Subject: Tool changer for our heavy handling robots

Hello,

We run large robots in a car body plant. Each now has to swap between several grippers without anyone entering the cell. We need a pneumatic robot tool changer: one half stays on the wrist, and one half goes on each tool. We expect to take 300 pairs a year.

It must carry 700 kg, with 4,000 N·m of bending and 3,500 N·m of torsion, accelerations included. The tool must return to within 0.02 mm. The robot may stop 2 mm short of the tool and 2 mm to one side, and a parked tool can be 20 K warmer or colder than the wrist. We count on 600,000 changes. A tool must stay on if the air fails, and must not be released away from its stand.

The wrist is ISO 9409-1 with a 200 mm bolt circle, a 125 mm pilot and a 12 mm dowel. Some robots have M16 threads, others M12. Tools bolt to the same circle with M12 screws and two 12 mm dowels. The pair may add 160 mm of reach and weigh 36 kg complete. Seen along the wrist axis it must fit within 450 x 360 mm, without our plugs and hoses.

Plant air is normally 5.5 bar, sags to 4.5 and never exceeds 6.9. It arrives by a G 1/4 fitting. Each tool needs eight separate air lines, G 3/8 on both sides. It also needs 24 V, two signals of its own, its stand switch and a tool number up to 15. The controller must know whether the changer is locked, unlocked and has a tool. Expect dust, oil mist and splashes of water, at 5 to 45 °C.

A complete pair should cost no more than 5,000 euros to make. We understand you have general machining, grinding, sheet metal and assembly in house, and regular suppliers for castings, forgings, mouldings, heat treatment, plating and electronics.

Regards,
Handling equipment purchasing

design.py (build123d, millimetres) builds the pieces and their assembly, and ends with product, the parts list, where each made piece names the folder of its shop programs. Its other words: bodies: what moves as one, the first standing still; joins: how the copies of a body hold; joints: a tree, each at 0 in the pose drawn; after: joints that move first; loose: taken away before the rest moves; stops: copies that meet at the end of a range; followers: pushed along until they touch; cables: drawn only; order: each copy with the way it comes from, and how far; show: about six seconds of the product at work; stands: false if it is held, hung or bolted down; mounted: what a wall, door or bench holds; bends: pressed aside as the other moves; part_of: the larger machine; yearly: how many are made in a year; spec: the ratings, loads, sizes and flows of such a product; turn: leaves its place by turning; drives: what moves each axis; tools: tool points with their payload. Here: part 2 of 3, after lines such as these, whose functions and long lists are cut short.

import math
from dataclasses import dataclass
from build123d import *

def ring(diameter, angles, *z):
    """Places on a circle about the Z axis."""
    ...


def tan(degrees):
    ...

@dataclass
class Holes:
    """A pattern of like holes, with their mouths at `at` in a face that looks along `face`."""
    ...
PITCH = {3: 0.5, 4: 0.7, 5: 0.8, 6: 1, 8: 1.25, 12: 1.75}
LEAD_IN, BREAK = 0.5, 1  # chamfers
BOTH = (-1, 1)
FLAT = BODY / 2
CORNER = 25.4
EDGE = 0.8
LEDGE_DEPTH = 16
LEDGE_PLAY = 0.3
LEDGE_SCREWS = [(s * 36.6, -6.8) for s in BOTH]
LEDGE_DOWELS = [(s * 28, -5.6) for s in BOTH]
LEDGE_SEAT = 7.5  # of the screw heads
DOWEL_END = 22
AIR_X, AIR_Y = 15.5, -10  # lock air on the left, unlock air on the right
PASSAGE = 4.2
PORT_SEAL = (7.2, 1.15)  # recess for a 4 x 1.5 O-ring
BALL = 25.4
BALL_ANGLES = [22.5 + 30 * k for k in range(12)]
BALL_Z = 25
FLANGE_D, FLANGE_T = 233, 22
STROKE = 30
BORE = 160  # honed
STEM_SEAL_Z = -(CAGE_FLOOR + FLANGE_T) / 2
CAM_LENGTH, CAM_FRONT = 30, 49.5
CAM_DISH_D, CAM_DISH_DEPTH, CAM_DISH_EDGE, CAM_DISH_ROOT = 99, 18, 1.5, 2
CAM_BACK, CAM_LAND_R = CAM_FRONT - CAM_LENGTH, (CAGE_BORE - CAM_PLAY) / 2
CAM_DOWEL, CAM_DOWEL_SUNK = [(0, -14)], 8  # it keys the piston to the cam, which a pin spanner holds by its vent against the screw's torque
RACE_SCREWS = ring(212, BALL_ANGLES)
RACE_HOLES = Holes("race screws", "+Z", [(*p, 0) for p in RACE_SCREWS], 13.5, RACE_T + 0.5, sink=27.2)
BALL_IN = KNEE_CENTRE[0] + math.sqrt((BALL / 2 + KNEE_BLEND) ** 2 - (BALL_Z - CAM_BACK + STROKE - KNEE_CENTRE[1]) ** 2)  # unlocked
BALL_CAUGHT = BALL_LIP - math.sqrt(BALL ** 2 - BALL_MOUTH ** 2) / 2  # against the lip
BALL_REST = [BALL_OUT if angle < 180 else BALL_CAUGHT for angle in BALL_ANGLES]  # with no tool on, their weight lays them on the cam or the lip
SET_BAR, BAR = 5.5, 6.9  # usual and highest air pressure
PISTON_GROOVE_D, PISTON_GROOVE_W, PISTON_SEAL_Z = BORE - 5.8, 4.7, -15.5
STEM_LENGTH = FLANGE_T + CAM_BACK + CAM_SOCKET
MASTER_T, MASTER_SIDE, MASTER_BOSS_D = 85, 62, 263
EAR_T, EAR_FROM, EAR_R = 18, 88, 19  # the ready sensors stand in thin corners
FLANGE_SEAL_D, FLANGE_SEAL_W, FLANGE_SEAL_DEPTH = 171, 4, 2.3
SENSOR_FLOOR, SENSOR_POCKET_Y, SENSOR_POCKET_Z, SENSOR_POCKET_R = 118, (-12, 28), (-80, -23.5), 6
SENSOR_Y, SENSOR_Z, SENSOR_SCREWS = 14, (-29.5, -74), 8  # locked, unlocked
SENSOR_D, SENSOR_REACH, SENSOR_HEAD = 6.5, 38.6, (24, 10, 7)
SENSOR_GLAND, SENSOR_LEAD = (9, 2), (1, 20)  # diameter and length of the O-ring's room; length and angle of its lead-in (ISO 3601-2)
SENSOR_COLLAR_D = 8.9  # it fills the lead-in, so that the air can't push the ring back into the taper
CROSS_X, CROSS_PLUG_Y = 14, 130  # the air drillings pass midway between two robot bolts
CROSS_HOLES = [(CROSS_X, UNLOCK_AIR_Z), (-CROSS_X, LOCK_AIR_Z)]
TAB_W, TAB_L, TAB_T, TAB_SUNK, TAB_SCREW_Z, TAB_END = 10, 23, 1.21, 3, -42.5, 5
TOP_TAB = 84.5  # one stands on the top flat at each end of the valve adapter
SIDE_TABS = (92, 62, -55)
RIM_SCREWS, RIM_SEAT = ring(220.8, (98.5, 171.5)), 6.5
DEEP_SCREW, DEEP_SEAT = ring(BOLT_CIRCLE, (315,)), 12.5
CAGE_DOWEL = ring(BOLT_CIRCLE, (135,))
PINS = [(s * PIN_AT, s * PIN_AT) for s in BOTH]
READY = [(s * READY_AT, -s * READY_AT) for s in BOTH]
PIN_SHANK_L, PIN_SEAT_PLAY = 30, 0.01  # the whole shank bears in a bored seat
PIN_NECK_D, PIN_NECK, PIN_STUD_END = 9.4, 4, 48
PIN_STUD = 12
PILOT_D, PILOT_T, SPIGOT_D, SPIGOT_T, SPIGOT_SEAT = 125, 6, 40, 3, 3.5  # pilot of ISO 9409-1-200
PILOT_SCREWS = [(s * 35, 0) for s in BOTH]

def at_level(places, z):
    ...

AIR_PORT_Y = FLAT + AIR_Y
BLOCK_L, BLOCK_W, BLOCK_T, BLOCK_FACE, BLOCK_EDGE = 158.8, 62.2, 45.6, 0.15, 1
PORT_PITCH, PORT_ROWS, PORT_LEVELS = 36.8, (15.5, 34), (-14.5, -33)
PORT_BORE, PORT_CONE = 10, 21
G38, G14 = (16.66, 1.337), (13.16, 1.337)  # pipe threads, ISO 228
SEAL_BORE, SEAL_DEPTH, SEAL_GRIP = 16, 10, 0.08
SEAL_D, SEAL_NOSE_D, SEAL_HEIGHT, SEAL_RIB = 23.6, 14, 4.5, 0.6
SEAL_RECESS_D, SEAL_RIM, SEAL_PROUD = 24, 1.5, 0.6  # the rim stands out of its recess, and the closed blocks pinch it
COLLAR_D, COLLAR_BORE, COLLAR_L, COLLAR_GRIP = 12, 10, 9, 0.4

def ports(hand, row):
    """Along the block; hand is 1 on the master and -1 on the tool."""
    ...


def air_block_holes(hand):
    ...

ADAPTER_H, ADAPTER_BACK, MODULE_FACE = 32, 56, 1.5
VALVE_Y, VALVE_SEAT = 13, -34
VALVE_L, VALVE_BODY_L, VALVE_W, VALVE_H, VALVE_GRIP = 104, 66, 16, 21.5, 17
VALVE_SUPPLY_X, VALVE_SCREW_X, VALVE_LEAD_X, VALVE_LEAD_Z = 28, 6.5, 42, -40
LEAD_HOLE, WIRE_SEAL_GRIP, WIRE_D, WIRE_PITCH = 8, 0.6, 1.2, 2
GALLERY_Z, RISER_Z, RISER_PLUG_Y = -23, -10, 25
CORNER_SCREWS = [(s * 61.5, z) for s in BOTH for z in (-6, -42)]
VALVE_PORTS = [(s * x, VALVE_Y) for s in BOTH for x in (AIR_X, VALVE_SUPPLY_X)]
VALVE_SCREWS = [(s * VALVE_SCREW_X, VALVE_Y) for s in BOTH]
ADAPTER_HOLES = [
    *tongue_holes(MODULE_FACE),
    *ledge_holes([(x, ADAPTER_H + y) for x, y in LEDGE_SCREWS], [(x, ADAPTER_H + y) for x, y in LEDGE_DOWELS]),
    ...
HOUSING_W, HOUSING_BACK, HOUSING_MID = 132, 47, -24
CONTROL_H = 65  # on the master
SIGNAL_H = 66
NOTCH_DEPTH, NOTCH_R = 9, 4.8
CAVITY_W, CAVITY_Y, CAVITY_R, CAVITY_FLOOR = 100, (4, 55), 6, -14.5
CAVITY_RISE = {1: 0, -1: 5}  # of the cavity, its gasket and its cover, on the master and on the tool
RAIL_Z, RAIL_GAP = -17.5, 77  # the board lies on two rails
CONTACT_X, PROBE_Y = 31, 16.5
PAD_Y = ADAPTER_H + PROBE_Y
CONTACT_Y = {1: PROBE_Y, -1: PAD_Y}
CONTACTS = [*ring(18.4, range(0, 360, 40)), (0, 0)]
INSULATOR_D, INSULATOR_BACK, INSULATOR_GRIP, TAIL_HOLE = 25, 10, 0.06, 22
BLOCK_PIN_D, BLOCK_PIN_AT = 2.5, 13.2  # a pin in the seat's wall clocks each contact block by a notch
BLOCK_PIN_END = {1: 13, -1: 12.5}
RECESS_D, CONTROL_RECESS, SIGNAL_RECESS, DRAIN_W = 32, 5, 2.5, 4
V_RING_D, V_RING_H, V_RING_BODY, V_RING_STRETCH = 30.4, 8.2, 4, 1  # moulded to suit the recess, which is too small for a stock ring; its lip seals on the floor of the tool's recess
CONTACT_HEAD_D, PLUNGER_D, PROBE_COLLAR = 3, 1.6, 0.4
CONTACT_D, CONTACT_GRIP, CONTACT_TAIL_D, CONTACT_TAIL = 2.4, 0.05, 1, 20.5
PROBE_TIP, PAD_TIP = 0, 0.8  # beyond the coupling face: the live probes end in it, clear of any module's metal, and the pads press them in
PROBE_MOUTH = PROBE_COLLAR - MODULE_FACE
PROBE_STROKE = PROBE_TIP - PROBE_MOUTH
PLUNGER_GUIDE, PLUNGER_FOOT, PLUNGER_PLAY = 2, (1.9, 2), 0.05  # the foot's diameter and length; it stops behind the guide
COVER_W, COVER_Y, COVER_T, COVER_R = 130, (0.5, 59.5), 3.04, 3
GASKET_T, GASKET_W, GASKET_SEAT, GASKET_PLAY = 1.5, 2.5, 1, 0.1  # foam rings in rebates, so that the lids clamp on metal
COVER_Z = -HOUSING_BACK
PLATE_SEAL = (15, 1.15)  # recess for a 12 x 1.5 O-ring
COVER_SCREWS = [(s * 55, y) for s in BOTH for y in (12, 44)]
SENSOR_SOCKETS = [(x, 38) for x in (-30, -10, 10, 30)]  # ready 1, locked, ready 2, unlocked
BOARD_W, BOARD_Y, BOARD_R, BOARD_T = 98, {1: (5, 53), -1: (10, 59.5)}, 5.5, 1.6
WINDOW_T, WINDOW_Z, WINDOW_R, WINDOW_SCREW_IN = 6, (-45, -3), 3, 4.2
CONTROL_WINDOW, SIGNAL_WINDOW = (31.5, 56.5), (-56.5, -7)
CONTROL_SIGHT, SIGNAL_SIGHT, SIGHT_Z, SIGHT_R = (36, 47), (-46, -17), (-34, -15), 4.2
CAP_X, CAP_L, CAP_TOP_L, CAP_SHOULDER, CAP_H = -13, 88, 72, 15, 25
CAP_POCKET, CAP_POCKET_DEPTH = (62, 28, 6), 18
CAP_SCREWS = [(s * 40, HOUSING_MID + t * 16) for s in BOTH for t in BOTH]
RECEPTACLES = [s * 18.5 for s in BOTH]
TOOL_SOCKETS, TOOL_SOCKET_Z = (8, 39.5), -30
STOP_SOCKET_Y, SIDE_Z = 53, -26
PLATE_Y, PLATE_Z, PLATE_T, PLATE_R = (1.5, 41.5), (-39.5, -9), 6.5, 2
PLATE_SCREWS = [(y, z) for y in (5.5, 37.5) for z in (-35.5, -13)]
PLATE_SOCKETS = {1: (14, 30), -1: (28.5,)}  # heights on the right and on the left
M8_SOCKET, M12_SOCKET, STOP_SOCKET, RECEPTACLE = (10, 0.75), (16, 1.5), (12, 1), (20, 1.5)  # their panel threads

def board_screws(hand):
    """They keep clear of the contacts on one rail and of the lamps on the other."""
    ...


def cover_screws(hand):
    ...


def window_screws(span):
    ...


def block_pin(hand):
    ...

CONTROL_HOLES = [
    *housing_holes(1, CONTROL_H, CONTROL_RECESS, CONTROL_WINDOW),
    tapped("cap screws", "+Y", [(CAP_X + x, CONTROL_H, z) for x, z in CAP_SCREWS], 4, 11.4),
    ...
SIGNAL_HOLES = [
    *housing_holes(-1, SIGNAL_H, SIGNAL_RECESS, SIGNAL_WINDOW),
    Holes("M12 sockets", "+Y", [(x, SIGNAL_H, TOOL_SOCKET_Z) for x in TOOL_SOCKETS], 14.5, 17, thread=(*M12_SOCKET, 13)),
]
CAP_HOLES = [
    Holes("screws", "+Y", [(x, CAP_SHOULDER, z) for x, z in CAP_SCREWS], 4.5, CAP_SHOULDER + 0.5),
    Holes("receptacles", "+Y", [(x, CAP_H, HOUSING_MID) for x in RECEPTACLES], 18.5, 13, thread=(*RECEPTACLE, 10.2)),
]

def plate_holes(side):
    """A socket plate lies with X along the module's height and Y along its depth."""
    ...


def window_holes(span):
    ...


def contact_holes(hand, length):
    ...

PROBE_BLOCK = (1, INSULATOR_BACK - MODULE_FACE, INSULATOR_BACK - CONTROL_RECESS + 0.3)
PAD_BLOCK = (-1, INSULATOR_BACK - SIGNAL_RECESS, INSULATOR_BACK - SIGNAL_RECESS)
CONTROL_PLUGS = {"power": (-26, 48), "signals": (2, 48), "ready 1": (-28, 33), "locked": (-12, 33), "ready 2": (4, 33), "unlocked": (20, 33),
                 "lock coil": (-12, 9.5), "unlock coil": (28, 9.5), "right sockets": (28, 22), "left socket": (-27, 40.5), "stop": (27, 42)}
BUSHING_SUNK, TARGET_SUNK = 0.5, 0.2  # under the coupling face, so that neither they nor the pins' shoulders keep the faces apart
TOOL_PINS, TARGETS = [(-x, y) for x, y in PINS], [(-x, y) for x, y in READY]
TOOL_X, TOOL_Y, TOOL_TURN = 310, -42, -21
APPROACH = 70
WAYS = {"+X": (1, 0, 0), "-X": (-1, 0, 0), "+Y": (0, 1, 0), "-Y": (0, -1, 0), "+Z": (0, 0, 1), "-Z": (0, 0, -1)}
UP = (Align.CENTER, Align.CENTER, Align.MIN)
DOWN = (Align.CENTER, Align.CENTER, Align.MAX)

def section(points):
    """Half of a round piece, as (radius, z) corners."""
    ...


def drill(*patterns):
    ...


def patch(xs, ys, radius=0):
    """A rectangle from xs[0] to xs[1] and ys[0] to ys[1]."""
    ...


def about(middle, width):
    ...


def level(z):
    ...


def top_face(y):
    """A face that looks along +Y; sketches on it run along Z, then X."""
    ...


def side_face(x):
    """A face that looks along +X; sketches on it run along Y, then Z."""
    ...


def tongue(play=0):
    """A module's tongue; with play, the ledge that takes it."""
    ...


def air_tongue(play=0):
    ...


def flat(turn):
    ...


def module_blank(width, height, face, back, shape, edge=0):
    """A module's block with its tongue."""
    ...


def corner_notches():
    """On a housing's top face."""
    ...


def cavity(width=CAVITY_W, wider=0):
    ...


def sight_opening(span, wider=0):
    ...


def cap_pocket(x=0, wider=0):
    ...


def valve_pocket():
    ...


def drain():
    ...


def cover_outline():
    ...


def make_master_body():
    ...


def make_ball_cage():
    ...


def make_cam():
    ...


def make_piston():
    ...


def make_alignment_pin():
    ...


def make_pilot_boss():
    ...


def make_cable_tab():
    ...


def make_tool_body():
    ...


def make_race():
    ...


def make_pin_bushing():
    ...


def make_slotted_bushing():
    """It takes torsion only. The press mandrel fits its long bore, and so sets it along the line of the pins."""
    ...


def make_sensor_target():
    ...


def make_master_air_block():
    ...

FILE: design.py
def make_tool_air_block():
    with BuildPart() as block:
        add(module_blank(BLOCK_L, BLOCK_W, BLOCK_FACE, BLOCK_FACE + BLOCK_T, tongue(), EDGE))
        drill(*air_block_holes(-1))
    return block.part


def make_port_seal():
    """The tool block's cone squeezes its two lips by 15 percent, and the flat face round the cone pinches its rim; the rib holds it in its bore."""
    body, rim, cone, nose, bore, seat = (SEAL_BORE + SEAL_GRIP) / 2, SEAL_D / 2, PORT_CONE / 2, SEAL_NOSE_D / 2, COLLAR_BORE / 2, (COLLAR_D - COLLAR_GRIP) / 2
    with BuildPart() as seal:
        revolve(section([
            (seat, -SEAL_DEPTH), (body - LEAD_IN, -SEAL_DEPTH), (body, 1 - SEAL_DEPTH), (body, -6), (body + SEAL_RIB, -4.5), (body, -4), (body, -SEAL_RIM),
            (rim, -SEAL_RIM), (rim, SEAL_PROUD), (cone + 0.3, SEAL_PROUD), (cone, 0), (cone - 1.5, 2.4), (cone - 2.3, 2.4), (cone - 2.3, 3.3), (nose, SEAL_HEIGHT), (bore + 1, SEAL_HEIGHT), (bore, SEAL_HEIGHT - 1),
            (bore, COLLAR_L - SEAL_DEPTH), (seat, COLLAR_L - SEAL_DEPTH)]), Axis.Z)
    return seal.part


def make_port_collar():
    with BuildPart() as collar:
        Cylinder(COLLAR_D / 2, COLLAR_L, align=UP)
        chamfer(collar.faces().sort_by(Axis.Z)[-1].edges(), LEAD_IN)
        Hole(COLLAR_BORE / 2)
    return collar.part


# ======== Valve adapter and signal modules

def make_valve_adapter():
    with BuildPart() as adapter:
        add(module_blank(BLOCK_L, ADAPTER_H, MODULE_FACE, ADAPTER_BACK, air_tongue()))
        extrude(Pos(0, ADAPTER_H) * tongue(LEDGE_PLAY), amount=-LEDGE_DEPTH, mode=Mode.SUBTRACT)
        extrude(level(VALVE_SEAT) * valve_pocket(), amount=-ADAPTER_BACK, mode=Mode.SUBTRACT)
        drill(*ADAPTER_HOLES)
    return adapter.part


def housing(hand, height, recess, sight):
    """What the two signal housings share; hand is 1 on the master and -1 on the tool."""
    rise = CAVITY_RISE[hand]
    with BuildPart() as box:
        add(module_blank(HOUSING_W, height, MODULE_FACE, HOUSING_BACK, tongue()))
        extrude(Pos(0, rise, RAIL_Z) * cavity(), amount=-HOUSING_BACK, mode=Mode.SUBTRACT)
        extrude(Pos(0, rise, CAVITY_FLOOR) * cavity(RAIL_GAP), amount=-HOUSING_BACK, mode=Mode.SUBTRACT)
        for notch in corner_notches():
            extrude(top_face(height) * notch, amount=-NOTCH_DEPTH, mode=Mode.SUBTRACT)
        extrude(top_face(height) * sight_opening(sight), amount=CAVITY_Y[1] + rise - 2 - height, mode=Mode.SUBTRACT)
        extrude(top_face(height) * sight_opening(sight, GASKET_W), amount=-GASKET_SEAT, mode=Mode.SUBTRACT)
        extrude(Pos(0, rise, -HOUSING_BACK) * cavity(wider=GASKET_W), amount=GASKET_SEAT, mode=Mode.SUBTRACT)
        with Locations((-hand * CONTACT_X, CONTACT_Y[hand])):
            Cylinder(RECESS_D / 2, recess, align=DOWN, mode=Mode.SUBTRACT)
            Cylinder(INSULATOR_D / 2, INSULATOR_BACK, align=DOWN, mode=Mode.SUBTRACT)
            Cylinder(TAIL_HOLE / 2, 1 - RAIL_Z, align=DOWN, mode=Mode.SUBTRACT)
    return box.part


def make_control_housing():
    with BuildPart() as box:
        add(housing(1, CONTROL_H, CONTROL_RECESS, CONTROL_SIGHT))
        extrude(top_face(CONTROL_H) * cap_pocket(CAP_X), amount=CAVITY_Y[1] - 2 - CONTROL_H, mode=Mode.SUBTRACT)
        extrude(top_face(CONTROL_H) * cap_pocket(CAP_X, GASKET_W), amount=-GASKET_SEAT, mode=Mode.SUBTRACT)
        drill(*CONTROL_HOLES)
    return box.part


def make_signal_housing():
    with BuildPart() as box:
        add(housing(-1, SIGNAL_H, SIGNAL_RECESS, SIGNAL_SIGHT))
        extrude(drain(), amount=-SIGNAL_RECESS, mode=Mode.SUBTRACT)
        drill(*SIGNAL_HOLES)
    return box.part


def cap_outline(length):
    return patch((-HOUSING_BACK, -MODULE_FACE), about(0, length), 2)


def make_connector_cap():
    with BuildPart() as cap:
        extrude(top_face(0) * cap_outline(CAP_L), amount=CAP_SHOULDER)
        extrude(top_face(0) * cap_outline(CAP_TOP_L), amount=CAP_H)
        chamfer(cap.faces().sort_by(Axis.Y)[-1].edges(), EDGE)
        extrude(top_face(0) * cap_pocket(), amount=CAP_POCKET_DEPTH, mode=Mode.SUBTRACT)
        drill(*CAP_HOLES)
    return cap.part


def socket_plate_outline(side):
    return patch(PLATE_Y, [side * z for z in PLATE_Z], PLATE_R)


def socket_plate(side):
    with BuildPart() as plate:
        extrude(socket_plate_outline(side), amount=PLATE_T)
        chamfer(plate.faces().sort_by(Axis.Z)[-1].edges(), LEAD_IN)
        drill(*plate_holes(side))
    return plate.part


def make_right_socket_plate():
    return socket_plate(1)


def make_left_socket_plate():
    return socket_plate(-1)


def window_outline(span):
    return patch(span, [-z for z in WINDOW_Z], WINDOW_R)


def window(span):
    with BuildPart() as pane:
        extrude(window_outline(span), amount=WINDOW_T)
        drill(*window_holes(span))
    return pane.part


def make_control_window():
    return window(CONTROL_WINDOW)


def make_signal_window():
    return window(SIGNAL_WINDOW)


def cover_blank():
    with BuildSketch() as blank:
        add(cover_outline())
        with Locations(*COVER_SCREWS):
            Circle(3.4 / 2, mode=Mode.SUBTRACT)
    return blank.sketch


COVER_SOCKET_HOLES = Holes("M8 sockets", "+Z", at_level(SENSOR_SOCKETS, COVER_T), 9.2, COVER_T + 3, thread=(*M8_SOCKET, COVER_T + 1.6))


def make_control_cover():
    with BuildPart() as cover:
        extrude(cover_blank(), amount=COVER_T)
        drill(COVER_SOCKET_HOLES)
    return cover.part


def make_signal_cover():
    with BuildPart() as cover:
        extrude(cover_blank(), amount=COVER_T)
    return cover.part


def gasket_blank(shape, size):
    """A ring round one of a housing's openings."""
    with BuildSketch() as blank:
        add(shape(size, GASKET_W - GASKET_PLAY))
        add(shape(size), mode=Mode.SUBTRACT)
    return blank.sketch


def gasket(shape, size):
    with BuildPart() as foam:
        extrude(gasket_blank(shape, size), amount=GASKET_T)
    return foam.part


def make_cover_gasket():
    return gasket(cavity, CAVITY_W)


def make_cap_gasket():
    return gasket(cap_pocket, CAP_X)


def make_control_window_gasket():
    return gasket(sight_opening, CONTROL_SIGHT)


def make_signal_window_gasket():
    return gasket(sight_opening, SIGNAL_SIGHT)


def insulator(hand, length, notch):
    with BuildPart() as block:
        Cylinder((INSULATOR_D + INSULATOR_GRIP) / 2, length, align=UP)
        chamfer(block.edges().filter_by(GeomType.CIRCLE), LEAD_IN)
        with Locations((0, -BLOCK_PIN_AT)):
            Cylinder(BLOCK_PIN_D / 2, notch, align=UP, mode=Mode.SUBTRACT)
        drill(contact_holes(hand, length))
    return block.part


def make_probe_block():
    return insulator(*PROBE_BLOCK)


def make_pad_block():
    return insulator(*PAD_BLOCK)


def make_v_ring():
    bore, out = (INSULATOR_D - V_RING_STRETCH) / 2, V_RING_D / 2
    with BuildPart() as seal:
        revolve(section([(bore, 0), (out - 0.7, 0), (out - 0.7, V_RING_BODY), (bore + 1.3, V_RING_BODY + 0.4),
                         (out, V_RING_H - 0.6), (out - 0.6, V_RING_H), (bore, V_RING_BODY + 0.8)]), Axis.Z)
    return seal.part


def board_contacts(hand):
    """In the module's frame."""
    return [(-hand * (CONTACT_X + x), CONTACT_Y[hand] + y) for x, y in CONTACTS]


def board(hand):
    """Its parts look toward the cover, so its own X runs against the module's."""
    with BuildPart() as card:
        with BuildSketch():
            add(patch(about(0, BOARD_W), BOARD_Y[hand], BOARD_R))
            with Locations(*[(-x, y) for x, y in board_screws(hand)]):
                Circle(4.3 / 2, mode=Mode.SUBTRACT)
            with Locations(*[(-x, y) for x, y in board_contacts(hand)]):
                Circle(CONTACT_TAIL_D / 2 + 0.1, mode=Mode.SUBTRACT)
        extrude(amount=BOARD_T)
    return card.part


def make_control_board():
    return board(1)


def make_signal_board():
    return board(-1)


# ======== Bought parts

def key_socket(z, flats, depth):
    with BuildSketch(level(z)) as socket:
        RegularPolygon(flats / 2, 6, major_radius=False)
    extrude(socket.sketch, amount=-depth, mode=Mode.SUBTRACT)


def shank(d, length):
    return [(d / 2, 0.1 * d - length), (0.4 * d, -length), (0, -length)]


def make_cap_screw(d, length):  # ISO 4762
    head, key = {3: (5.5, 2.5), 4: (7, 3), 5: (8.5, 4), 6: (10, 5), 12: (18, 10)}[d]
    with BuildPart() as screw:
        revolve(section([(0, d), (0.45 * head, d), (head / 2, 0.9 * d), (head / 2, 0), (d / 2, 0), *shank(d, length)]), Axis.Z)
        key_socket(d, key, 0.55 * d)
    return screw.part


def make_flat_screw(d, length):  # ISO 10642
    with BuildPart() as screw:
        revolve(section([(0, 0), (1.12 * d, 0), (d / 2, -0.62 * d), *shank(d, length)]), Axis.Z)
        key_socket(0, {3: 2, 4: 2.5, 12: 8}[d], 0.4 * d)
    return screw.part


def make_button_screw(d, length):  # ISO 7380
    with BuildPart() as screw:
        with BuildSketch(Plane.XZ):
            with BuildLine():
                RadiusArc((0.42 * d, 0.55 * d), (0.95 * d, 0.08 * d), d)
                Polyline((0.95 * d, 0.08 * d), (0.95 * d, 0), (d / 2, 0), *shank(d, length), (0, 0.55 * d), (0.42 * d, 0.55 * d))
            make_face()
        revolve(axis=Axis.Z)
        key_socket(0.55 * d, {3: 2, 4: 2.5}[d], 0.35 * d)
    return screw.part


def make_set_screw(d, length):  # ISO 4026, set with thread sealant
    with BuildPart() as screw:
        revolve(section([(0, 0), (d / 2, 0), *shank(d, length)]), Axis.Z)
        key_socket(0, d / 2, 0.35 * d)
    return screw.part


def make_dowel(d, length):  # ISO 2338
    with BuildPart() as dowel:
        Cylinder(d / 2, length, align=UP)
        chamfer(dowel.edges().filter_by(GeomType.CIRCLE), d / 10)
    return dowel.part


def make_o_ring(bore, cord):
    with BuildPart() as o_ring:
        Torus((bore + cord) / 2, cord / 2)
    return o_ring.part


def make_ball():
    with BuildPart() as ball:
        Sphere(BALL / 2)
    return ball.part


def hexagon(flats, z0, z1):
    """A hexagon with its corners turned off."""
    with BuildPart() as nut:
        with BuildSketch(level(z0)):
            RegularPolygon(flats / 2, 6, major_radius=False)
        extrude(amount=z1 - z0)
        revolve(section([(0, z0), (0.6 * flats, z0), (0.6 * flats, z1 - 0.07 * flats), (0.48 * flats, z1), (0, z1)]), Axis.Z, mode=Mode.INTERSECT)
    return nut.part


def thin_nut(d, height):
    with BuildPart() as nut:
        add(hexagon(13, 0, height))
        Hole(d / 2)
    return nut.part


def make_sensor_nut():  # ISO 4035 M8 x 1
    return thin_nut(8, 4)


PANEL_NUT_T = 3


def make_panel_nut():
    return thin_nut(M8_SOCKET[0], PANEL_NUT_T)


def make_wire_seal():
    with BuildPart() as seal:
        Cylinder((LEAD_HOLE + WIRE_SEAL_GRIP) / 2, CAVITY_Y[0], align=UP)
        chamfer(seal.faces().sort_by(Axis.Z)[0].edges(), LEAD_IN)
        with Locations(*[(s * WIRE_PITCH / 2, 0) for s in BOTH]):
            Hole(WIRE_D / 2)
    return seal.part


READY_L, READY_SUNK = 30, 0.3


def make_ready_sensor():
    """Its face is on z = 0, its lead leaves the other end."""
    with BuildPart() as sensor:
        revolve(section([(0, 0), (3.6, 0), (4, -0.4), (4, -READY_L), (2.5, -READY_L), (2, -READY_L - 3), (0, -READY_L - 3)]), Axis.Z)
    return sensor.part


def make_lock_sensor():
    """A pressure-tight barrel and its seal's collar below a flange head, whose lead leaves along -X."""
    with BuildPart() as sensor:
        extrude(patch(about(0, SENSOR_HEAD[0]), about(0, SENSOR_HEAD[1]), 2), amount=SENSOR_HEAD[2])
        Cylinder(SENSOR_COLLAR_D / 2, SENSOR_LEAD[0], align=DOWN)
        Cylinder(SENSOR_D / 2, SENSOR_REACH, align=DOWN)
        chamfer(sensor.faces().sort_by(Axis.Z)[0].edges(), LEAD_IN)
        with Locations(*[(s * SENSOR_SCREWS, 0, SENSOR_HEAD[2]) for s in BOTH]):
            Hole(3.4 / 2)
    return sensor.part


def make_valve():
    """Its ported face lies on z = 0."""
    with BuildPart() as valve:
        Box(VALVE_BODY_L, VALVE_W, VALVE_H, align=UP)
        with Locations((0, 0, 1)):  # the two coils
            Box(VALVE_L, VALVE_W - 1, VALVE_H - 2, align=UP)
        chamfer(valve.faces().sort_by(Axis.Z)[-1].edges(), 0.6)
        with Locations(*[(x, 0, VALVE_H) for x, _ in VALVE_SCREWS]):
            CounterBoreHole(4.5 / 2, 7.6 / 2, VALVE_H - VALVE_GRIP)
        with Locations(*[(x, 0) for x, _ in VALVE_PORTS]):
            Cylinder(PASSAGE / 2, 6, align=UP, mode=Mode.SUBTRACT)
    return valve.part


def make_silencer():
    with BuildPart() as silencer:
        revolve(section([(0, 1.5), (7.5, 1.5), (8, 1), (8, 0), (G14[0] / 2, 0), (G14[0] / 2, -7.3), (G14[0] / 2 - 0.7, -8), (4, -8), (4, -3), (0, -3)]), Axis.Z)
        key_socket(1.5, 5, 3)
    return silencer.part


def make_receptacle():
    with BuildPart() as receptacle:
        add(hexagon(22, 0, 7))
        revolve(section([(0, -9), (RECEPTACLE[0] / 2, -9), (RECEPTACLE[0] / 2, 0), (9.5, 0), (9.5, 8.5), (10.8, 9.5), (10.8, 14), (10.2, 14.6), (8.5, 14.6), (8.5, 5), (0, 5)]), Axis.Z)
        with Locations(*ring(11.5, range(0, 360, 40), 5), *ring(4.4, range(0, 360, 120), 5)):
            Cylinder(0.5, 7, align=UP)
    return receptacle.part


def socket(thread, tail, mate, core, depth, height, poles):
    """The barrel of an M8 or M12 socket (IEC 61076-2), with its seat on z = 0."""
    with BuildPart() as barrel:
        revolve(section([(0, -tail), (thread / 2, -tail), (thread / 2, 0), (mate / 2 + 1.2, 0), (mate / 2 + 1.2, height), (0, height)]), Axis.Z)
    with BuildPart() as mouth:
        with BuildSketch(level(height)):
            Circle(mate / 2)
            Circle(core / 2, mode=Mode.SUBTRACT)
            with Locations(*ring(core / 1.55, range(0, 360, 90)), *[(0, 0)] * (poles - 4)):
                Circle(0.5)
        extrude(amount=-depth)
    return barrel.part, mouth.part


M8_FACE, STOP_FACE = 3, 6


def make_m8_socket():
    barrel, mouth = socket(M8_SOCKET[0], 12, 8, 5.4, 7, M8_FACE, 4)
    with BuildPart() as part:
        add([barrel, hexagon(12, 0, M8_FACE)])
        add(mouth, mode=Mode.SUBTRACT)
    return part.part


def make_m12_socket():
    barrel, mouth = socket(M12_SOCKET[0], 10, 12, 8.4, 9, 9.5, 4)
    with BuildPart() as part:
        add([barrel, hexagon(22, 0, 5.5)])
        add(mouth, mode=Mode.SUBTRACT)
    return part.part

def make_stop_socket():
    barrel, mouth = socket(STOP_SOCKET[0], 8, 12, 8.4, 5.5, STOP_FACE, 5)
    with BuildPart() as part:
        add([barrel, hexagon(15, 0, STOP_FACE)])
        add(mouth, mode=Mode.SUBTRACT)
    return part.part


def make_m8_cap():
    with BuildPart() as cap:
        revolve(section([(0, 2.5), (4.5, 2.5), (5.5, 1.5), (5.5, 0), (4, 0), (4, -5), (2.9, -5), (2.9, 0.4), (0, 0.4)]), Axis.Z)
    return cap.part


PLUG_BEND, PLUG_ARM = 13, 20


def make_sensor_plug():
    """An angled M8 plug, whose lead leaves along -Y."""
    with BuildPart() as plug:
        revolve(section([(0, PLUG_BEND + 4), (3.5, PLUG_BEND + 4), (4.5, PLUG_BEND + 3), (4.5, 6), (5, 6), (5, 0), (4, 0), (4, -5), (2.9, -5), (2.9, 0.4), (0, 0.4)]), Axis.Z)
        with Locations((0, 0, PLUG_BEND)):
            Cone(3.6, 2.5, PLUG_ARM, rotation=(90, 0, 0), align=UP)
    return plug.part


STOP_NUT_L = 10.5


def make_stop_plug_nut():
    with BuildPart() as nut:
        revolve(section([(4.4, -5), (6, -5), (6, 0), (7.5, 0), (8, 0.5), (8, 5), (5.3, STOP_NUT_L - 1), (5.3, STOP_NUT_L), (4.4, STOP_NUT_L), (4.4, 2.4), (5.2, 2.4), (5.2, 0.4), (4.4, 0.4)]), Axis.Z)
    return nut.part


def make_stop_plug_body():
    with BuildPart() as plug:
        revolve(section([(0, 0.4), (5.1, 0.4), (5.1, 2.4), (4.4, 2.4), (4.4, STOP_NUT_L), (5.5, STOP_NUT_L), (6.5, 12), (6.5, 17), (5, 24), (3.6, 24.5), (3.6, 26), (4.2, 26.5), (3.9, 28), (3.9, 41), (3.2, 41.7), (0, 41.7)]), Axis.Z)
    return plug.part


def contact(head, seat):
    """Its head bears on the block's face, its tail is soldered to the board; z = 0 is the coupling face."""
    barrel, tail = CONTACT_D / 2, CONTACT_TAIL_D / 2
    with BuildPart() as pin:
        revolve(section([*head, (CONTACT_HEAD_D / 2, seat), (barrel, seat), (barrel, -INSULATOR_BACK - 2), (tail, -INSULATOR_BACK - 3), (tail, -CONTACT_TAIL), (0, -CONTACT_TAIL)]), Axis.Z)
    return pin.part


def make_spring_probe():
    """The barrel in its receptacle; the spring inside pushes the plunger out."""
    guide, room, step = (PLUNGER_D + PLUNGER_PLAY) / 2, (PLUNGER_FOOT[0] + PLUNGER_PLAY) / 2, PROBE_MOUTH - PLUNGER_GUIDE
    floor = step - PLUNGER_FOOT[1] - PROBE_STROKE
    return contact([(0, floor), (room, floor), (room, step), (guide, step), (guide, PROBE_MOUTH), (CONTACT_HEAD_D / 2, PROBE_MOUTH)], -MODULE_FACE)


def make_probe_plunger():
    nose, foot, step = PLUNGER_D / 2, PLUNGER_FOOT[0] / 2, PROBE_MOUTH - PLUNGER_GUIDE
    end = step - PLUNGER_FOOT[1]
    with BuildPart() as plunger:
        revolve(section([(0, PROBE_TIP), (nose - 0.3, PROBE_TIP), (nose, PROBE_TIP - 0.3), (nose, step), (foot, step), (foot, end), (0, end)]), Axis.Z)
    return plunger.part


def make_contact_pad():
    return contact([(0, PAD_TIP), (CONTACT_HEAD_D / 2 - 0.3, PAD_TIP), (CONTACT_HEAD_D / 2, PAD_TIP - 0.3)], -SIGNAL_RECESS)


# ======== Frames

MASTER = Pos(0, 0, FLAT) * Rot(90, 0, 0)
TOOL = Pos(TOOL_X, TOOL_Y, FLAT) * Rot(0, 0, TOOL_TURN) * Rot(90, 0, 0)
MASTER_AIR, TOOL_AIR = MASTER * flat(90), TOOL * flat(270)
ADAPTER, SIGNAL = MASTER * flat(0), TOOL * flat(0)
CONTROL = ADAPTER * Pos(0, ADAPTER_H)
CAP = CONTROL * Pos(CAP_X, CONTROL_H)
PISTON = MASTER * Pos(0, 0, -FLANGE_T)
FACING = {"+Z": Rot(0, 0, 0), "-Z": Rot(0, 180, 0), "+Y": Rot(-90, 0, 0), "+X": side_face(0).location, "-X": Plane((0, 0, 0), x_dir=(0, 1, 0), z_dir=(-1, 0, 0)).location}


def placed(frame, places, part, face="+Z"):
    return [frame * Pos(*p) * FACING[face] * part for p in places]


def seal_places():
    return [(x, y, -BLOCK_FACE) for row, y in enumerate(PORT_ROWS) for x in ports(1, row)]


def side_places(side, out, spots):
    return [(side * (HOUSING_W / 2 + out), y, z) for y, z in spots]


if __name__ == "__main__":
    m3x8, m3x10, m3x12, m4x8 = make_button_screw(3, 8), make_button_screw(3, 10), make_button_screw(3, 12), make_button_screw(4, 8)
    m4x25, m6x20, m6x30, m5x65 = make_cap_screw(4, 25), make_cap_screw(6, 20), make_cap_screw(6, 30), make_cap_screw(5, 65)
    plug_m5, window_screw, ledge_dowel, block_dowel = make_set_screw(5, 4), make_flat_screw(3, 12), make_dowel(4, 20), make_dowel(4, 12)
    ball, port_ring, tab, cover_gasket, m8_socket, m8_cap = make_ball(), make_o_ring(4, 1.5), make_cable_tab(), make_cover_gasket(), make_m8_socket(), make_m8_cap()
    side_tabs = [(FLAT - TAB_SUNK, y, TAB_SCREW_Z) for y in SIDE_TABS]
    right_sockets, left_sockets = [[(y, SIDE_Z) for y in PLATE_SOCKETS[s]] for s in (1, -1)]
    cover_back, seal_z = COVER_Z - COVER_T, PORT_SEAL[1] / 2
    stop_plug = CONTROL * Pos(HOUSING_W / 2 + STOP_FACE, STOP_SOCKET_Y, SIDE_Z) * FACING["+X"]
    assembly = Compound(children=[
        MASTER * make_master_body(),  # Master body-1
        MASTER * make_ball_cage(),  # Ball cage-1
        PISTON * make_piston(),  # Piston-1
        MASTER * Pos(0, 0, CAM_BACK) * make_cam(),  # Cam-1
        MASTER * Pos(0, 0, CAM_FRONT - CAM_DISH_DEPTH) * make_cap_screw(12, 40),  # Cam screw-1
        *placed(PISTON, at_level(CAM_DOWEL, STEM_LENGTH - CAM_DOWEL_SUNK), make_dowel(5, 12)),  # Cam dowel
        *placed(MASTER, [ring(2 * r, [a], BALL_Z)[0] for r, a in zip(BALL_REST, BALL_ANGLES)], ball),  # Ball
        PISTON * Pos(0, 0, PISTON_SEAL_Z) * make_o_ring(BORE - 6, 3.5),  # Piston seal-1
        MASTER * Pos(0, 0, STEM_SEAL_Z) * make_o_ring(39.5, 3),  # Stem seal-1
        MASTER * Pos(0, 0, -FLANGE_T - FLANGE_SEAL_DEPTH / 2) * make_o_ring(FLANGE_SEAL_D - 3, 3),  # Flange seal-1
        *placed(MASTER, at_level(RIM_SCREWS, -RIM_SEAT) + at_level(DEEP_SCREW, -DEEP_SEAT), m6x30),  # Cage screw
        *placed(MASTER, at_level(CAGE_DOWEL, -FLANGE_T - 13.5), make_dowel(8, 24)),  # Cage dowel
        *placed(MASTER, at_level(PINS, 0), make_alignment_pin()),  # Alignment pin
        MASTER * Pos(0, 0, -MASTER_T) * FACING["-Z"] * make_pilot_boss(),  # Pilot boss-1
        *placed(MASTER, at_level(PILOT_SCREWS, 0.2 - MASTER_T - PILOT_T), make_flat_screw(4, 12), "-Z"),  # Pilot screw
        *placed(MASTER, [(x, CROSS_PLUG_Y, z) for x, z in CROSS_HOLES], make_set_screw(6, 4), "+Y"),  # Cross plug
        *placed(MASTER, [(-AIR_X, AIR_PORT_Y, 0.3 - MASTER_T)], plug_m5, "-Z"),  # Passage plug
        *placed(ADAPTER, [(s * AIR_X, VALVE_Y, -MODULE_FACE - 0.2) for s in BOTH], plug_m5),  # Passage plug
        *placed(ADAPTER, [(s * AIR_X, RISER_PLUG_Y, RISER_Z) for s in BOTH], plug_m5, "+Y"),  # Passage plug
        *placed(MASTER, at_level(READY, -READY_SUNK), make_ready_sensor()),  # Ready sensor
        *placed(MASTER, at_level(READY, -EAR_T), make_sensor_nut(), "-Z"),  # Sensor nut
        *placed(MASTER, [(SENSOR_FLOOR, SENSOR_Y, z) for z in SENSOR_Z], make_lock_sensor(), "+X"),  # Lock sensor
        *placed(MASTER, [(SENSOR_FLOOR - SENSOR_LEAD[0] - SENSOR_GLAND[1] / 2, SENSOR_Y, z) for z in SENSOR_Z], make_o_ring(6.3, 1.5), "+X"),  # Sensor seal
        *placed(MASTER, [(SENSOR_FLOOR + SENSOR_HEAD[2], SENSOR_Y + s * SENSOR_SCREWS, z) for z in SENSOR_Z for s in BOTH], m3x12, "+X"),  # Sensor screw
        *placed(MASTER, side_tabs, tab, "+X"),  # Cable tab
        *[MASTER * Pos(s * TOP_TAB, FLAT, TAB_SCREW_Z) * Rot(0, 180, 0) * FACING["+Y"] * tab for s in BOTH],  # Cable tab
        *placed(MASTER * Pos(TAB_T, 0), side_tabs, m3x8, "+X"),  # Tab screw
        *placed(MASTER, [(s * TOP_TAB, FLAT + TAB_T, TAB_SCREW_Z) for s in BOTH], make_cap_screw(3, 8), "+Y"),  # Top tab screw

        MASTER_AIR * make_master_air_block(),  # Master air block-1
        *placed(MASTER_AIR, seal_places(), make_port_seal()),  # Port seal
        *placed(MASTER_AIR * Pos(0, 0, -SEAL_DEPTH), seal_places(), make_port_collar()),  # Port collar

        ADAPTER * make_valve_adapter(),  # Valve adapter-1
        *placed(ADAPTER, [(0, VALVE_Y, VALVE_SEAT)], make_valve(), "-Z"),  # Valve
        *placed(ADAPTER, at_level(VALVE_SCREWS, VALVE_SEAT - VALVE_GRIP), m4x25, "-Z"),  # Valve screw
        *placed(ADAPTER, at_level(VALVE_PORTS, VALVE_SEAT + seal_z), port_ring),  # Port ring
        *placed(ADAPTER, [(s * AIR_X, AIR_Y, -LEDGE_DEPTH - seal_z) for s in BOTH], port_ring),  # Port ring
        *placed(ADAPTER, [(-BLOCK_L / 2, VALVE_Y, GALLERY_Z)], make_silencer(), "-X"),  # Silencer

        CONTROL * make_control_housing(),  # Control housing-1
        CAP * make_connector_cap(),  # Connector cap-1
        CONTROL * top_face(CONTROL_H - GASKET_SEAT).location * make_cap_gasket(),  # Cap gasket-1
        CONTROL * top_face(CONTROL_H - GASKET_SEAT).location * make_control_window_gasket(),  # Control window gasket-1
        *placed(CONTROL, [(s * VALVE_LEAD_X, 0, VALVE_LEAD_Z) for s in BOTH], make_wire_seal(), "+Y"),  # Wire seal
        *placed(CONTROL, side_places(1, -PLATE_SEAL[1] / 2, right_sockets) + side_places(-1, -PLATE_SEAL[1] / 2, left_sockets), make_o_ring(12, 1.5), "+X"),  # Plate seal
        *placed(CONTROL, at_level(SENSOR_SOCKETS, COVER_Z), make_panel_nut()),  # Panel nut
        *placed(CAP, [(x, CAP_SHOULDER, z) for x, z in CAP_SCREWS], m4x25, "+Y"),  # Cap screw
        *placed(CAP, [(x, CAP_H, HOUSING_MID) for x in RECEPTACLES], make_receptacle(), "+Y"),  # Receptacle
        *placed(CONTROL, [(0, CONTROL_H, 0)], make_control_window(), "+Y"),  # Control window
        CONTROL * Pos(-CONTACT_X, PROBE_Y, -INSULATOR_BACK) * make_probe_block(),  # Probe block-1
        CONTROL * Pos(*block_pin(1), -BLOCK_PIN_END[1]) * make_dowel(BLOCK_PIN_D, 8),  # Probe block pin-1
        *placed(CONTROL, at_level(board_contacts(1), 0), make_spring_probe()),  # Spring probe
        *placed(CONTROL, at_level(board_contacts(1), 0), make_probe_plunger()),  # Probe plunger
        CONTROL * Pos(-CONTACT_X, PROBE_Y, -CONTROL_RECESS) * make_v_ring(),  # V-ring-1
        *placed(CONTROL, [(0, 0, RAIL_Z)], make_control_board(), "-Z"),  # Control board
        *placed(CONTROL, [(0, 0, COVER_Z)], make_control_cover(), "-Z"),  # Control cover
        *placed(CONTROL, [(HOUSING_W / 2, 0, 0)], make_right_socket_plate(), "+X"),  # Right socket plate
        *placed(CONTROL, [(-HOUSING_W / 2, 0, 0)], make_left_socket_plate(), "-X"),  # Left socket plate
        *placed(CONTROL, side_places(1, PLATE_T - 1, PLATE_SCREWS), m3x10, "+X"),  # Plate screw
        *placed(CONTROL, side_places(-1, PLATE_T - 1, PLATE_SCREWS), m3x10, "-X"),  # Plate screw
        *placed(CONTROL, at_level(SENSOR_SOCKETS, cover_back), m8_socket, "-Z"),  # M8 socket
        *placed(CONTROL, side_places(1, PLATE_T, right_sockets), m8_socket, "+X"),  # M8 socket
        *placed(CONTROL, side_places(-1, PLATE_T, left_sockets), m8_socket, "-X"),  # M8 socket
        *placed(CONTROL, side_places(1, PLATE_T + M8_FACE, right_sockets), m8_cap, "+X"),  # M8 cap
        *placed(CONTROL, side_places(-1, PLATE_T + M8_FACE, left_sockets), m8_cap, "-X"),  # M8 cap
        *placed(CONTROL, at_level(SENSOR_SOCKETS, cover_back - M8_FACE), make_sensor_plug(), "-Z"),  # Sensor plug
        *placed(CONTROL, [(HOUSING_W / 2, STOP_SOCKET_Y, SIDE_Z)], make_stop_socket(), "+X"),  # Stop socket
        stop_plug * make_stop_plug_nut(),  # Stop plug nut-1
        stop_plug * make_stop_plug_body(),  # Stop plug body-1

        TOOL * make_tool_body(),  # Tool body-1
        TOOL * make_race(),  # Race-1
        *placed(TOOL, at_level(RACE_SCREWS, 1.12 * 12 - RACE_HOLES.sink / 2), make_flat_screw(12, 45)),  # Race screw
        TOOL * Pos(*TOOL_PINS[0], -BUSHING_SUNK) * make_pin_bushing(),  # Pin bushing-1
        TOOL * Pos(*TOOL_PINS[1], -BUSHING_SUNK) * Rot(0, 0, -45) * make_slotted_bushing(),  # Slotted bushing-1
        *placed(TOOL, at_level(TARGETS, -TARGET_SUNK), make_sensor_target()),  # Sensor target
        TOOL_AIR * make_tool_air_block(),  # Tool air block-1
        SIGNAL * make_signal_housing(),  # Signal housing-1
        SIGNAL * top_face(SIGNAL_H - GASKET_SEAT).location * make_signal_window_gasket(),  # Signal window gasket-1
        *placed(SIGNAL, [(0, SIGNAL_H, 0)], make_signal_window(), "+Y"),  # Signal window
        *placed(SIGNAL, [(x, SIGNAL_H, TOOL_SOCKET_Z) for x in TOOL_SOCKETS], make_m12_socket(), "+Y"),  # M12 socket
        SIGNAL * Pos(CONTACT_X, PAD_Y, -INSULATOR_BACK) * make_pad_block(),  # Pad block-1
        SIGNAL * Pos(*block_pin(-1), -BLOCK_PIN_END[-1]) * make_dowel(BLOCK_PIN_D, 10),  # Pad block pin-1
        *placed(SIGNAL, at_level(board_contacts(-1), 0), make_contact_pad()),  # Contact pad
        *placed(SIGNAL, [(0, 0, RAIL_Z)], make_signal_board(), "-Z"),  # Signal board
        *placed(SIGNAL, [(0, CAVITY_RISE[-1], COVER_Z)], make_signal_cover(), "-Z"),  # Signal cover

        *[copy for f in (MASTER_AIR, ADAPTER, CONTROL, TOOL_AIR, SIGNAL) for copy in placed(f, at_level(LEDGE_SCREWS, -LEDGE_SEAT), m6x20)],  # Ledge screw
        *[copy for f in (ADAPTER, CONTROL, SIGNAL) for copy in placed(f, at_level(LEDGE_DOWELS, -DOWEL_END), ledge_dowel)],  # Ledge dowel
        *[copy for f in (MASTER_AIR, TOOL_AIR) for copy in placed(f, at_level(LEDGE_DOWELS, -DOWEL_END), block_dowel)],  # Block dowel
        *[copy for f, h in ((CONTROL, CONTROL_H), (SIGNAL, SIGNAL_H)) for copy in placed(f, [(x, h - NOTCH_DEPTH, z) for x, z in CORNER_SCREWS], m5x65, "+Y")],  # Corner screw
        *[copy for f, h, w in ((CONTROL, CONTROL_H, CONTROL_WINDOW), (SIGNAL, SIGNAL_H, SIGNAL_WINDOW)) for copy in placed(f, [(x, h + WINDOW_T - 0.04, z) for x, z in window_screws(w)], window_screw, "+Y")],  # Window screw
        *[copy for f, hand in ((CONTROL, 1), (SIGNAL, -1)) for copy in placed(f, at_level(board_screws(hand), RAIL_Z - BOARD_T), m4x8, "-Z")],  # Board screw
        *[copy for f, hand in ((CONTROL, 1), (SIGNAL, -1)) for copy in placed(f, [(0, CAVITY_RISE[hand], GASKET_SEAT - HOUSING_BACK)], cover_gasket, "-Z")],  # Cover gasket
        *[copy for f, hand in ((CONTROL, 1), (SIGNAL, -1)) for copy in placed(f, at_level(cover_screws(hand), cover_back), m3x10, "-Z")],  # Cover screw
    ])


# ======== Product

def spot(frame, *p):
    return [round(v, 4) for v in (frame * Pos(*p)).position]


def way(frame, direction):
    return [round(a - b, 6) for a, b in zip((frame * Pos(*WAYS.get(direction, direction))).position, frame.position)]


def some(name, first, last=None):
    """Copies first to last, or 1 to first."""
    return [f"{name}-{k}" for k in (range(first, last + 1) if last else range(1, first + 1))]


def put(copies, frame, direction, travel, **more):
    return {"put": [copies] if isinstance(copies, str) else copies, "from": way(frame, direction), "travel": travel, **more}


def made(folder, material, finish, **more):
    return {"folder": folder, "material": material, "finish": finish, **more}


def thread(male, size, z0, z1, x=0, y=0):
    return {"male": male, "d": size[0], "pitch": size[1], "from": [x, y, z0], "to": [x, y, z1]}


def lead(body, frame, d, finish, *points):
    return {"d": d, "finish": finish, "through": [[body, spot(frame, *p), way(frame, along)] for p, along in points]}


def sensor_lead(socket, *points):
    """From its plug in the control module's back to a sensor, in the master's frame."""
    x, y = SENSOR_SOCKETS[socket]
    return lead("master", MASTER, 3, "grey rubber", ((x, FLAT + ADAPTER_H + y - PLUG_ARM, PLUG_Z), "-Y"), *points)


def along_channel(z, end):
    """Under the top tab, round the corner and down the right flat."""
    run, bend = CHANNEL_RUN, FLAT - CORNER - 1.6
    return [((EAR_FROM, run, z), "+X"), ((bend - 6, run, z), "+X"), ((bend + 3, run - 2, z), (1, -1, 0)), ((run - 2, bend + 3, z), (1, -1, 0)),
            ((run, SIDE_TABS[0] + 5, z), "-Y"), ((run, end, z), "-Y")]


def to_lock_sensor(z, turn_z, sensor_z):
    """Out of the channel, between the two heads, and round in a half circle."""
    (x, y), r = SENSOR_END, (sensor_z - turn_z) / 2
    return [*along_channel(z, SENSOR_POCKET_Y[1]), ((x, y, turn_z), "-Y"), ((x, y - abs(r), turn_z + r), "+Z" if r > 0 else "-Z"), ((x, y, sensor_z), "+Y")]


def board_lead(body, frame, d, plug, *points):
    return lead(body, frame, d, "black rubber", *points, ((*plug, RAIL_Z - BOARD_T), "+Z"))


def air(frame, start, end_frame, end, bore):
    return {"of": "air", "bar": BAR, "in": spot(frame, *start), "out": spot(end_frame, *end), "bore": bore}


def coil_wire(plug, side, pole):
    """From a coil, up through the adapter and the housing's floor, to its pin of the plug."""
    x, (plug_x, plug_y) = side * VALVE_LEAD_X + pole * WIRE_PITCH / 2, CONTROL_PLUGS[plug]
    return lead("master", CONTROL, WIRE_D, "red rubber" if pole > 0 else "black rubber", ((x, VALVE_Y + VALVE_W / 2 - 0.5 - ADAPTER_H, VALVE_LEAD_Z), "+Y"), ((x, CAVITY_Y[0] + 1, VALVE_LEAD_Z), "+Y"),
                ((side * 34 + pole, 13 - side * pole, -37), (-side, 0, 0.5)), ((plug_x + pole, plug_y, RAIL_Z - BOARD_T), "+Z"))


PLUG_Z = COVER_Z - COVER_T - M8_FACE - PLUG_BEND
SENSOR_END = (SENSOR_FLOOR + SENSOR_HEAD[2] / 2, SENSOR_Y - SENSOR_HEAD[0] / 2)
READY_END = -READY_SUNK - READY_L - 3
CHANNEL_RUN = FLAT - TAB_SUNK - 1.55
ALUMINIUM, STAINLESS = "aluminium 6061-T6", "stainless steel 420"
LOCK_STEEL = "stainless steel 440C"  # cage, cam and race: 58 HRC at least, unplated, and run in molybdenum grease
BLACK, STEEL, HARD, BLUE = "#282828 anodised", "stainless steel", "#4a4741 stainless steel", "#7fa6b4 paint"
SWING = -180 - TOOL_TURN
HALF_WAY = Vector(-TOOL_X, -TOOL_Y) / 2
PIVOT = Vector(TOOL_X, TOOL_Y, FLAT) + HALF_WAY + Vector(-HALF_WAY.Y, HALF_WAY.X) / tan(SWING / 2)
BALLS = some("Ball", len(BALL_ANGLES))
RADIAL = [(*p, 0) for p in ring(2, BALL_ANGLES)]
PLUNGERS, PADS = some("Probe plunger", len(CONTACTS)), some("Contact pad", len(CONTACTS))
BUSHINGS = ["Pin bushing-1", "Slotted bushing-1"]
TOOL_COPIES = ["Tool body-1", "Race-1", *some("Race screw", 12), *BUSHINGS, *some("Sensor target", 2), "Tool air block-1", "Signal housing-1", "Signal window-1",
               *some("M12 socket", 2), "Pad block-1", *some("Contact pad", 10), "Signal board-1", "Signal cover-1", *some("Ledge screw", 7, 10), *some("Ledge dowel", 5, 6),
               *some("Block dowel", 3, 4), *some("Corner screw", 5, 8), *some("Window screw", 5, 8), *some("Board screw", 5, 8), "Cover gasket-2", *some("Cover screw", 5, 8),
               "Signal window gasket-1", "Pad block pin-1"]
STOP_PLUG = "moulded M12 A bridging plug for the stop circuit only, 5 pins, 60 V, 4 A"
SPRING_PROBE = "plug-in spring contact probe in its press-in receptacle with solder tail, 0.5 to 1.2 N, 5 A"

product = {
    "name": "Pneumatic robot tool changer, 700 kg",
    "yearly": 300,
    "part_of": "industrial robot",
    "stands": False,
    "mounted": ["Master body-1"],
    "pieces": {
        "Master body": made("master_body", ALUMINIUM, BLACK, threads=[thread(False, (PIN_STUD, PITCH[PIN_STUD]), -PIN_SHANK_L, -PIN_STUD_END - 3, *p) for p in PINS] + [thread(False, (8, 1), 0, -EAR_T, *p) for p in READY]),
        "Ball cage": made("ball_cage", LOCK_STEEL, HARD),
        "Piston": made("piston", ALUMINIUM, "anodised aluminium"),
        "Cam": made("cam", LOCK_STEEL, HARD),
        "Alignment pin": made("alignment_pin", STAINLESS, STEEL, threads=[thread(True, (PIN_STUD, PITCH[PIN_STUD]), -PIN_SHANK_L - PIN_NECK, -PIN_STUD_END)]),
        "Pilot boss": made("pilot_boss", ALUMINIUM, BLACK),
        "Cable tab": made("cable_tab", "stainless steel 304", STEEL),
        "Tool body": made("tool_body", ALUMINIUM, BLACK),
        "Race": made("race", LOCK_STEEL, HARD),
        "Pin bushing": made("pin_bushing", "tool steel O1", "blackened steel", inside="steel"),
        "Slotted bushing": made("slotted_bushing", "tool steel O1", "blackened steel", inside="steel"),
        "Sensor target": made("sensor_target", "free-cutting steel 11SMnPb30", "nickel"),
        "Master air block": made("master_air_block", ALUMINIUM, BLACK),
        "Tool air block": made("tool_air_block", ALUMINIUM, BLACK),
        "Port seal": made("port_seal", "rubber NBR", "black rubber"),
        "Port collar": made("port_collar", "brass C360", "brass"),
        "Valve adapter": made("valve_adapter", ALUMINIUM, BLACK),
        "Control housing": made("control_housing", ALUMINIUM, BLACK),
        "Signal housing": made("signal_housing", ALUMINIUM, BLACK),
        "Connector cap": made("connector_cap", ALUMINIUM, BLACK),
        "Right socket plate": made("right_socket_plate", ALUMINIUM, BLACK),
        "Left socket plate": made("left_socket_plate", ALUMINIUM, BLACK),
        "Control window": made("control_window", "PC", "clear"),
        "Signal window": made("signal_window", "PC", "clear"),
        "Control cover": made("control_cover", "aluminium 5052-H32", BLACK),
        "Signal cover": made("signal_cover", "aluminium 5052-H32", BLACK),
        "Cover gasket": made("cover_gasket", "foam", "black rubber"),
        "Cap gasket": made("cap_gasket", "foam", "black rubber"),
        "Control window gasket": made("control_window_gasket", "foam", "black rubber"),
        "Signal window gasket": made("signal_window_gasket", "foam", "black rubber"),
        "Probe block": made("probe_block", "acetal (POM)", "#2c2c28 plastic"),
        "Pad block": made("pad_block", "acetal (POM)", "#2c2c28 plastic"),
        "V-ring": made("v_ring", "rubber NBR", "black rubber"),
        "Control board": made("control_board", "FR4", "green plastic"),
        "Signal board": made("signal_board", "FR4", "green plastic"),
        "Ball": {"bought": "BALL 25.4"},
        "Piston seal": {"bought": "ORING 154x3.5", "material": "rubber NBR"},
        "Stem seal": {"bought": "ORING 39.5x3", "material": "rubber NBR"},
        "Flange seal": {"bought": "ORING 168x3", "material": "rubber NBR"},
        "Sensor seal": {"bought": "ORING 6.3x1.5", "material": "rubber NBR"},
        "Port ring": {"bought": "ORING 4x1.5", "material": "rubber NBR"},
        "Plate seal": {"bought": "ORING 12x1.5", "material": "rubber NBR"},
        "Wire seal": {"bought": "slit sealing insert for two 1.2 mm wires, for an 8 mm hole", "material": "rubber NBR", "finish": "black rubber", "grams": 0.3},
        "Panel nut": {"bought": "panel nut M10 x 0.75", "material": "brass, nickel plated", "finish": "nickel", "grams": 1.7, "threads": [thread(False, M8_SOCKET, 0, PANEL_NUT_T)]},
        "Cam screw": {"bought": "ISO4762 M12x40", "finish": BLUE},
        "Cage screw": {"bought": "ISO4762 M6x30", "finish": BLUE},
        "Ledge screw": {"bought": "ISO4762 M6x20", "finish": BLUE},
        "Corner screw": {"bought": "ISO4762 M5x65", "finish": BLUE},
        "Cap screw": {"bought": "ISO4762 M4x25", "finish": BLUE},
        "Valve screw": {"bought": "ISO4762 M4x25", "finish": BLUE},
        "Race screw": {"bought": "ISO10642 M12x45", "finish": BLUE},
        "Pilot screw": {"bought": "ISO10642 M4x12", "finish": BLUE},
        "Window screw": {"bought": "ISO10642 M3x12", "finish": STEEL},
        "Board screw": {"bought": "ISO7380 M4x8"},
        "Sensor screw": {"bought": "ISO7380 M3x12", "finish": BLUE},
        "Plate screw": {"bought": "ISO7380 M3x10", "finish": BLUE},
        "Cover screw": {"bought": "ISO7380 M3x10", "finish": BLUE},
        "Tab screw": {"bought": "ISO7380 M3x8", "finish": BLUE},
        "Top tab screw": {"bought": "ISO4762 M3x8", "finish": STEEL},
        "Cross plug": {"bought": "ISO4026 M6x4"},
        "Passage plug": {"bought": "ISO4026 M5x4", "finish": "blackened steel"},
        "Sensor nut": {"bought": "ISO4035 M8x1"},
        "Cage dowel": {"bought": "ISO2338 8x24"},
        "Cam dowel": {"bought": "ISO2338 5x12"},
        "Probe block pin": {"bought": "ISO2338 2.5x8"},
        "Pad block pin": {"bought": "ISO2338 2.5x10"},
        "Ledge dowel": {"bought": "ISO2338 4x20"},
        "Block dowel": {"bought": "ISO2338 4x12"},
        "Ready sensor": {"bought": "inductive proximity sensor M8 x 1, flush, 2 mm range, PNP, antivalent (NO + NC), 24 V, 200 mA", "material": "PBT", "finish": "white plastic", "grams": 12, "threads": [thread(True, (8, 1), 0, -READY_L)]},
        "Lock sensor": {"bought": "pressure-tight inductive sensor, 6.5 mm barrel, flange head, factor 1, 2 mm range, PNP, 24 V", "material": "stainless steel", "finish": STEEL, "grams": 18},
        "Valve": {"bought": "sub-base solenoid valve 4/2, two coils, without manual override, 24 V DC 2 W, 8 bar", "material": "aluminium", "finish": "#1a9c9c paint", "grams": 110},
        "Silencer": {"bought": "flush sintered silencer G1/4", "material": "sintered bronze", "finish": "bronze", "grams": 9, "threads": [thread(True, G14, 0, -8)]},
        "Receptacle": {"bought": "circular panel receptacle, 12 poles, 250 V, 5 A", "material": "brass, nickel plated", "finish": "nickel", "grams": 38, "threads": [thread(True, RECEPTACLE, 0, -9)]},
        "M12 socket": {"bought": "M12 A panel socket, 4 poles, 250 V, 4 A", "material": "brass, nickel plated", "finish": "nickel", "grams": 24, "threads": [thread(True, M12_SOCKET, 0, -10)]},
        "Stop socket": {"bought": "slim M12 A panel socket, 5 poles, 60 V, 4 A", "material": "brass, nickel plated", "finish": "nickel", "grams": 11,
                        "threads": [thread(True, STOP_SOCKET, 0, -8), thread(False, (12, 1), STOP_FACE, 0.5)]},
        "Stop plug nut": {"bought": STOP_PLUG, "material": "brass, nickel plated", "finish": "nickel", "grams": 9, "threads": [thread(True, (12, 1), 0, -5)]},
        "Stop plug body": {"bought": STOP_PLUG, "material": "PVC", "finish": "#b4ac28 plastic", "grams": 5},
        "M8 socket": {"bought": "M8 A panel socket, 4 poles, 30 V, 3 A", "material": "brass, nickel plated", "finish": "nickel", "grams": 6,
                      "threads": [thread(True, M8_SOCKET, 0, -12), thread(False, (8, 1), M8_FACE, M8_FACE - 7)]},
        "M8 cap": {"bought": "M8 closure cap", "material": "brass, nickel plated", "finish": "nickel", "grams": 2.5, "threads": [thread(True, (8, 1), 0, -5)]},
        "Sensor plug": {"bought": "moulded M8 A cable plug, angled, 4 pins, 30 V, 3 A", "material": "PVC", "finish": "black plastic", "grams": 5, "threads": [thread(True, (8, 1), 0, -5)]},
        "Spring probe": {"bought": SPRING_PROBE, "material": "brass, gold plated", "finish": "gold", "grams": 0.4},
        "Probe plunger": {"bought": SPRING_PROBE, "material": "brass, gold plated", "finish": "gold", "grams": 0.1},
        "Contact pad": {"bought": "fixed contact pin, press-in, solder tail, 5 A", "material": "brass, gold plated", "finish": "gold", "grams": 0.55},
    },
    "bodies": {
        "master": ["Master body-1"],
        "piston": ["Piston-1", "Piston seal-1", "Cam-1", "Cam screw-1", "Cam dowel-1"],
        **{copy.lower(): [copy] for copy in BALLS + PLUNGERS},
        "tool": TOOL_COPIES,
    },
    # Screws, pins and sockets go in with thread locker, which also seals the plugs and the holes that open into a housing.
    # The window screws have nylon patches instead, and take 0.1 Nm beyond their drag, which keeps the polycarbonate under 7 MPa.
    # A worn spring probe pulls out of its soldered receptacle from the front.
    "joins": [
        ["Cage dowel-1", "Master body-1", "press"], ["Cam dowel-1", "Piston-1", "press"],
        ["Probe block pin-1", "Control housing-1", "press"], ["Pad block pin-1", "Signal housing-1", "press"],
        *[[copy, "Tool body-1", "press"] for copy in BUSHINGS + some("Sensor target", 2)],
        *[[copy, module, "press"] for module, dowels in (("Valve adapter-1", some("Ledge dowel", 1, 2)), ("Control housing-1", some("Ledge dowel", 3, 4)), ("Signal housing-1", some("Ledge dowel", 5, 6)),
                                                          ("Master air block-1", some("Block dowel", 1, 2)), ("Tool air block-1", some("Block dowel", 3, 4))) for copy in dowels],
        *[join for seal, collar in zip(some("Port seal", 8), some("Port collar", 8)) for join in ([seal, "Master air block-1", "press"], [collar, seal, "press"])],
        ["Probe block-1", "Control housing-1", "press"], ["Pad block-1", "Signal housing-1", "press"],
        ["V-ring-1", "Probe block-1", "press"],  # stretched over it
        *[[copy, "Control housing-1", "press"] for copy in some("Wire seal", 2)],
        *[join for copy in some("Spring probe", 10) for join in ([copy, "Probe block-1", "press"], [copy, "Control board-1", "solder"])],
        *[join for copy in some("Contact pad", 10) for join in ([copy, "Pad block-1", "press"], [copy, "Signal board-1", "solder"])],
    ],

    "joints": [
        {"name": "lock", "type": "slide", "on": "master", "moves": "piston", "at": spot(MASTER, 0, 0, STEM_SEAL_Z), "axis": way(MASTER, "+Z"), "range": [-STROKE, 0]},
        *[{"name": copy.lower(), "type": "slide", "on": "master", "moves": copy.lower(), "at": spot(MASTER, r * out[0], r * out[1], BALL_Z), "axis": way(MASTER, out),
           "range": [BALL_IN - r, BALL_CAUGHT - r]} for copy, out, r in zip(BALLS, RADIAL, BALL_REST)],
        *[{"name": copy.lower(), "type": "slide", "on": "master", "moves": copy.lower(), "at": spot(CONTROL, *p, PROBE_MOUTH), "axis": way(CONTROL, "-Z"),
           "range": [0, PROBE_STROKE]} for copy, p in zip(PLUNGERS, board_contacts(1))],
        {"name": "dock", "type": "turn-slide", "on": "master", "moves": "tool", "at": list(PIVOT), "axis": way(MASTER, "+Z"), "about": [0, 0, 1],
         "range": {"slide": [0, APPROACH], "turn": [SWING, 0]}, "loose": True, "after": {"dock.slide": APPROACH}},
    ],
    "stops": [
        {"joint": "lock", "at": 0, "between": ["Piston-1", "Ball cage-1"]},
        {"joint": "lock", "at": -STROKE, "between": ["Piston-1", "Master body-1"]},
    ],
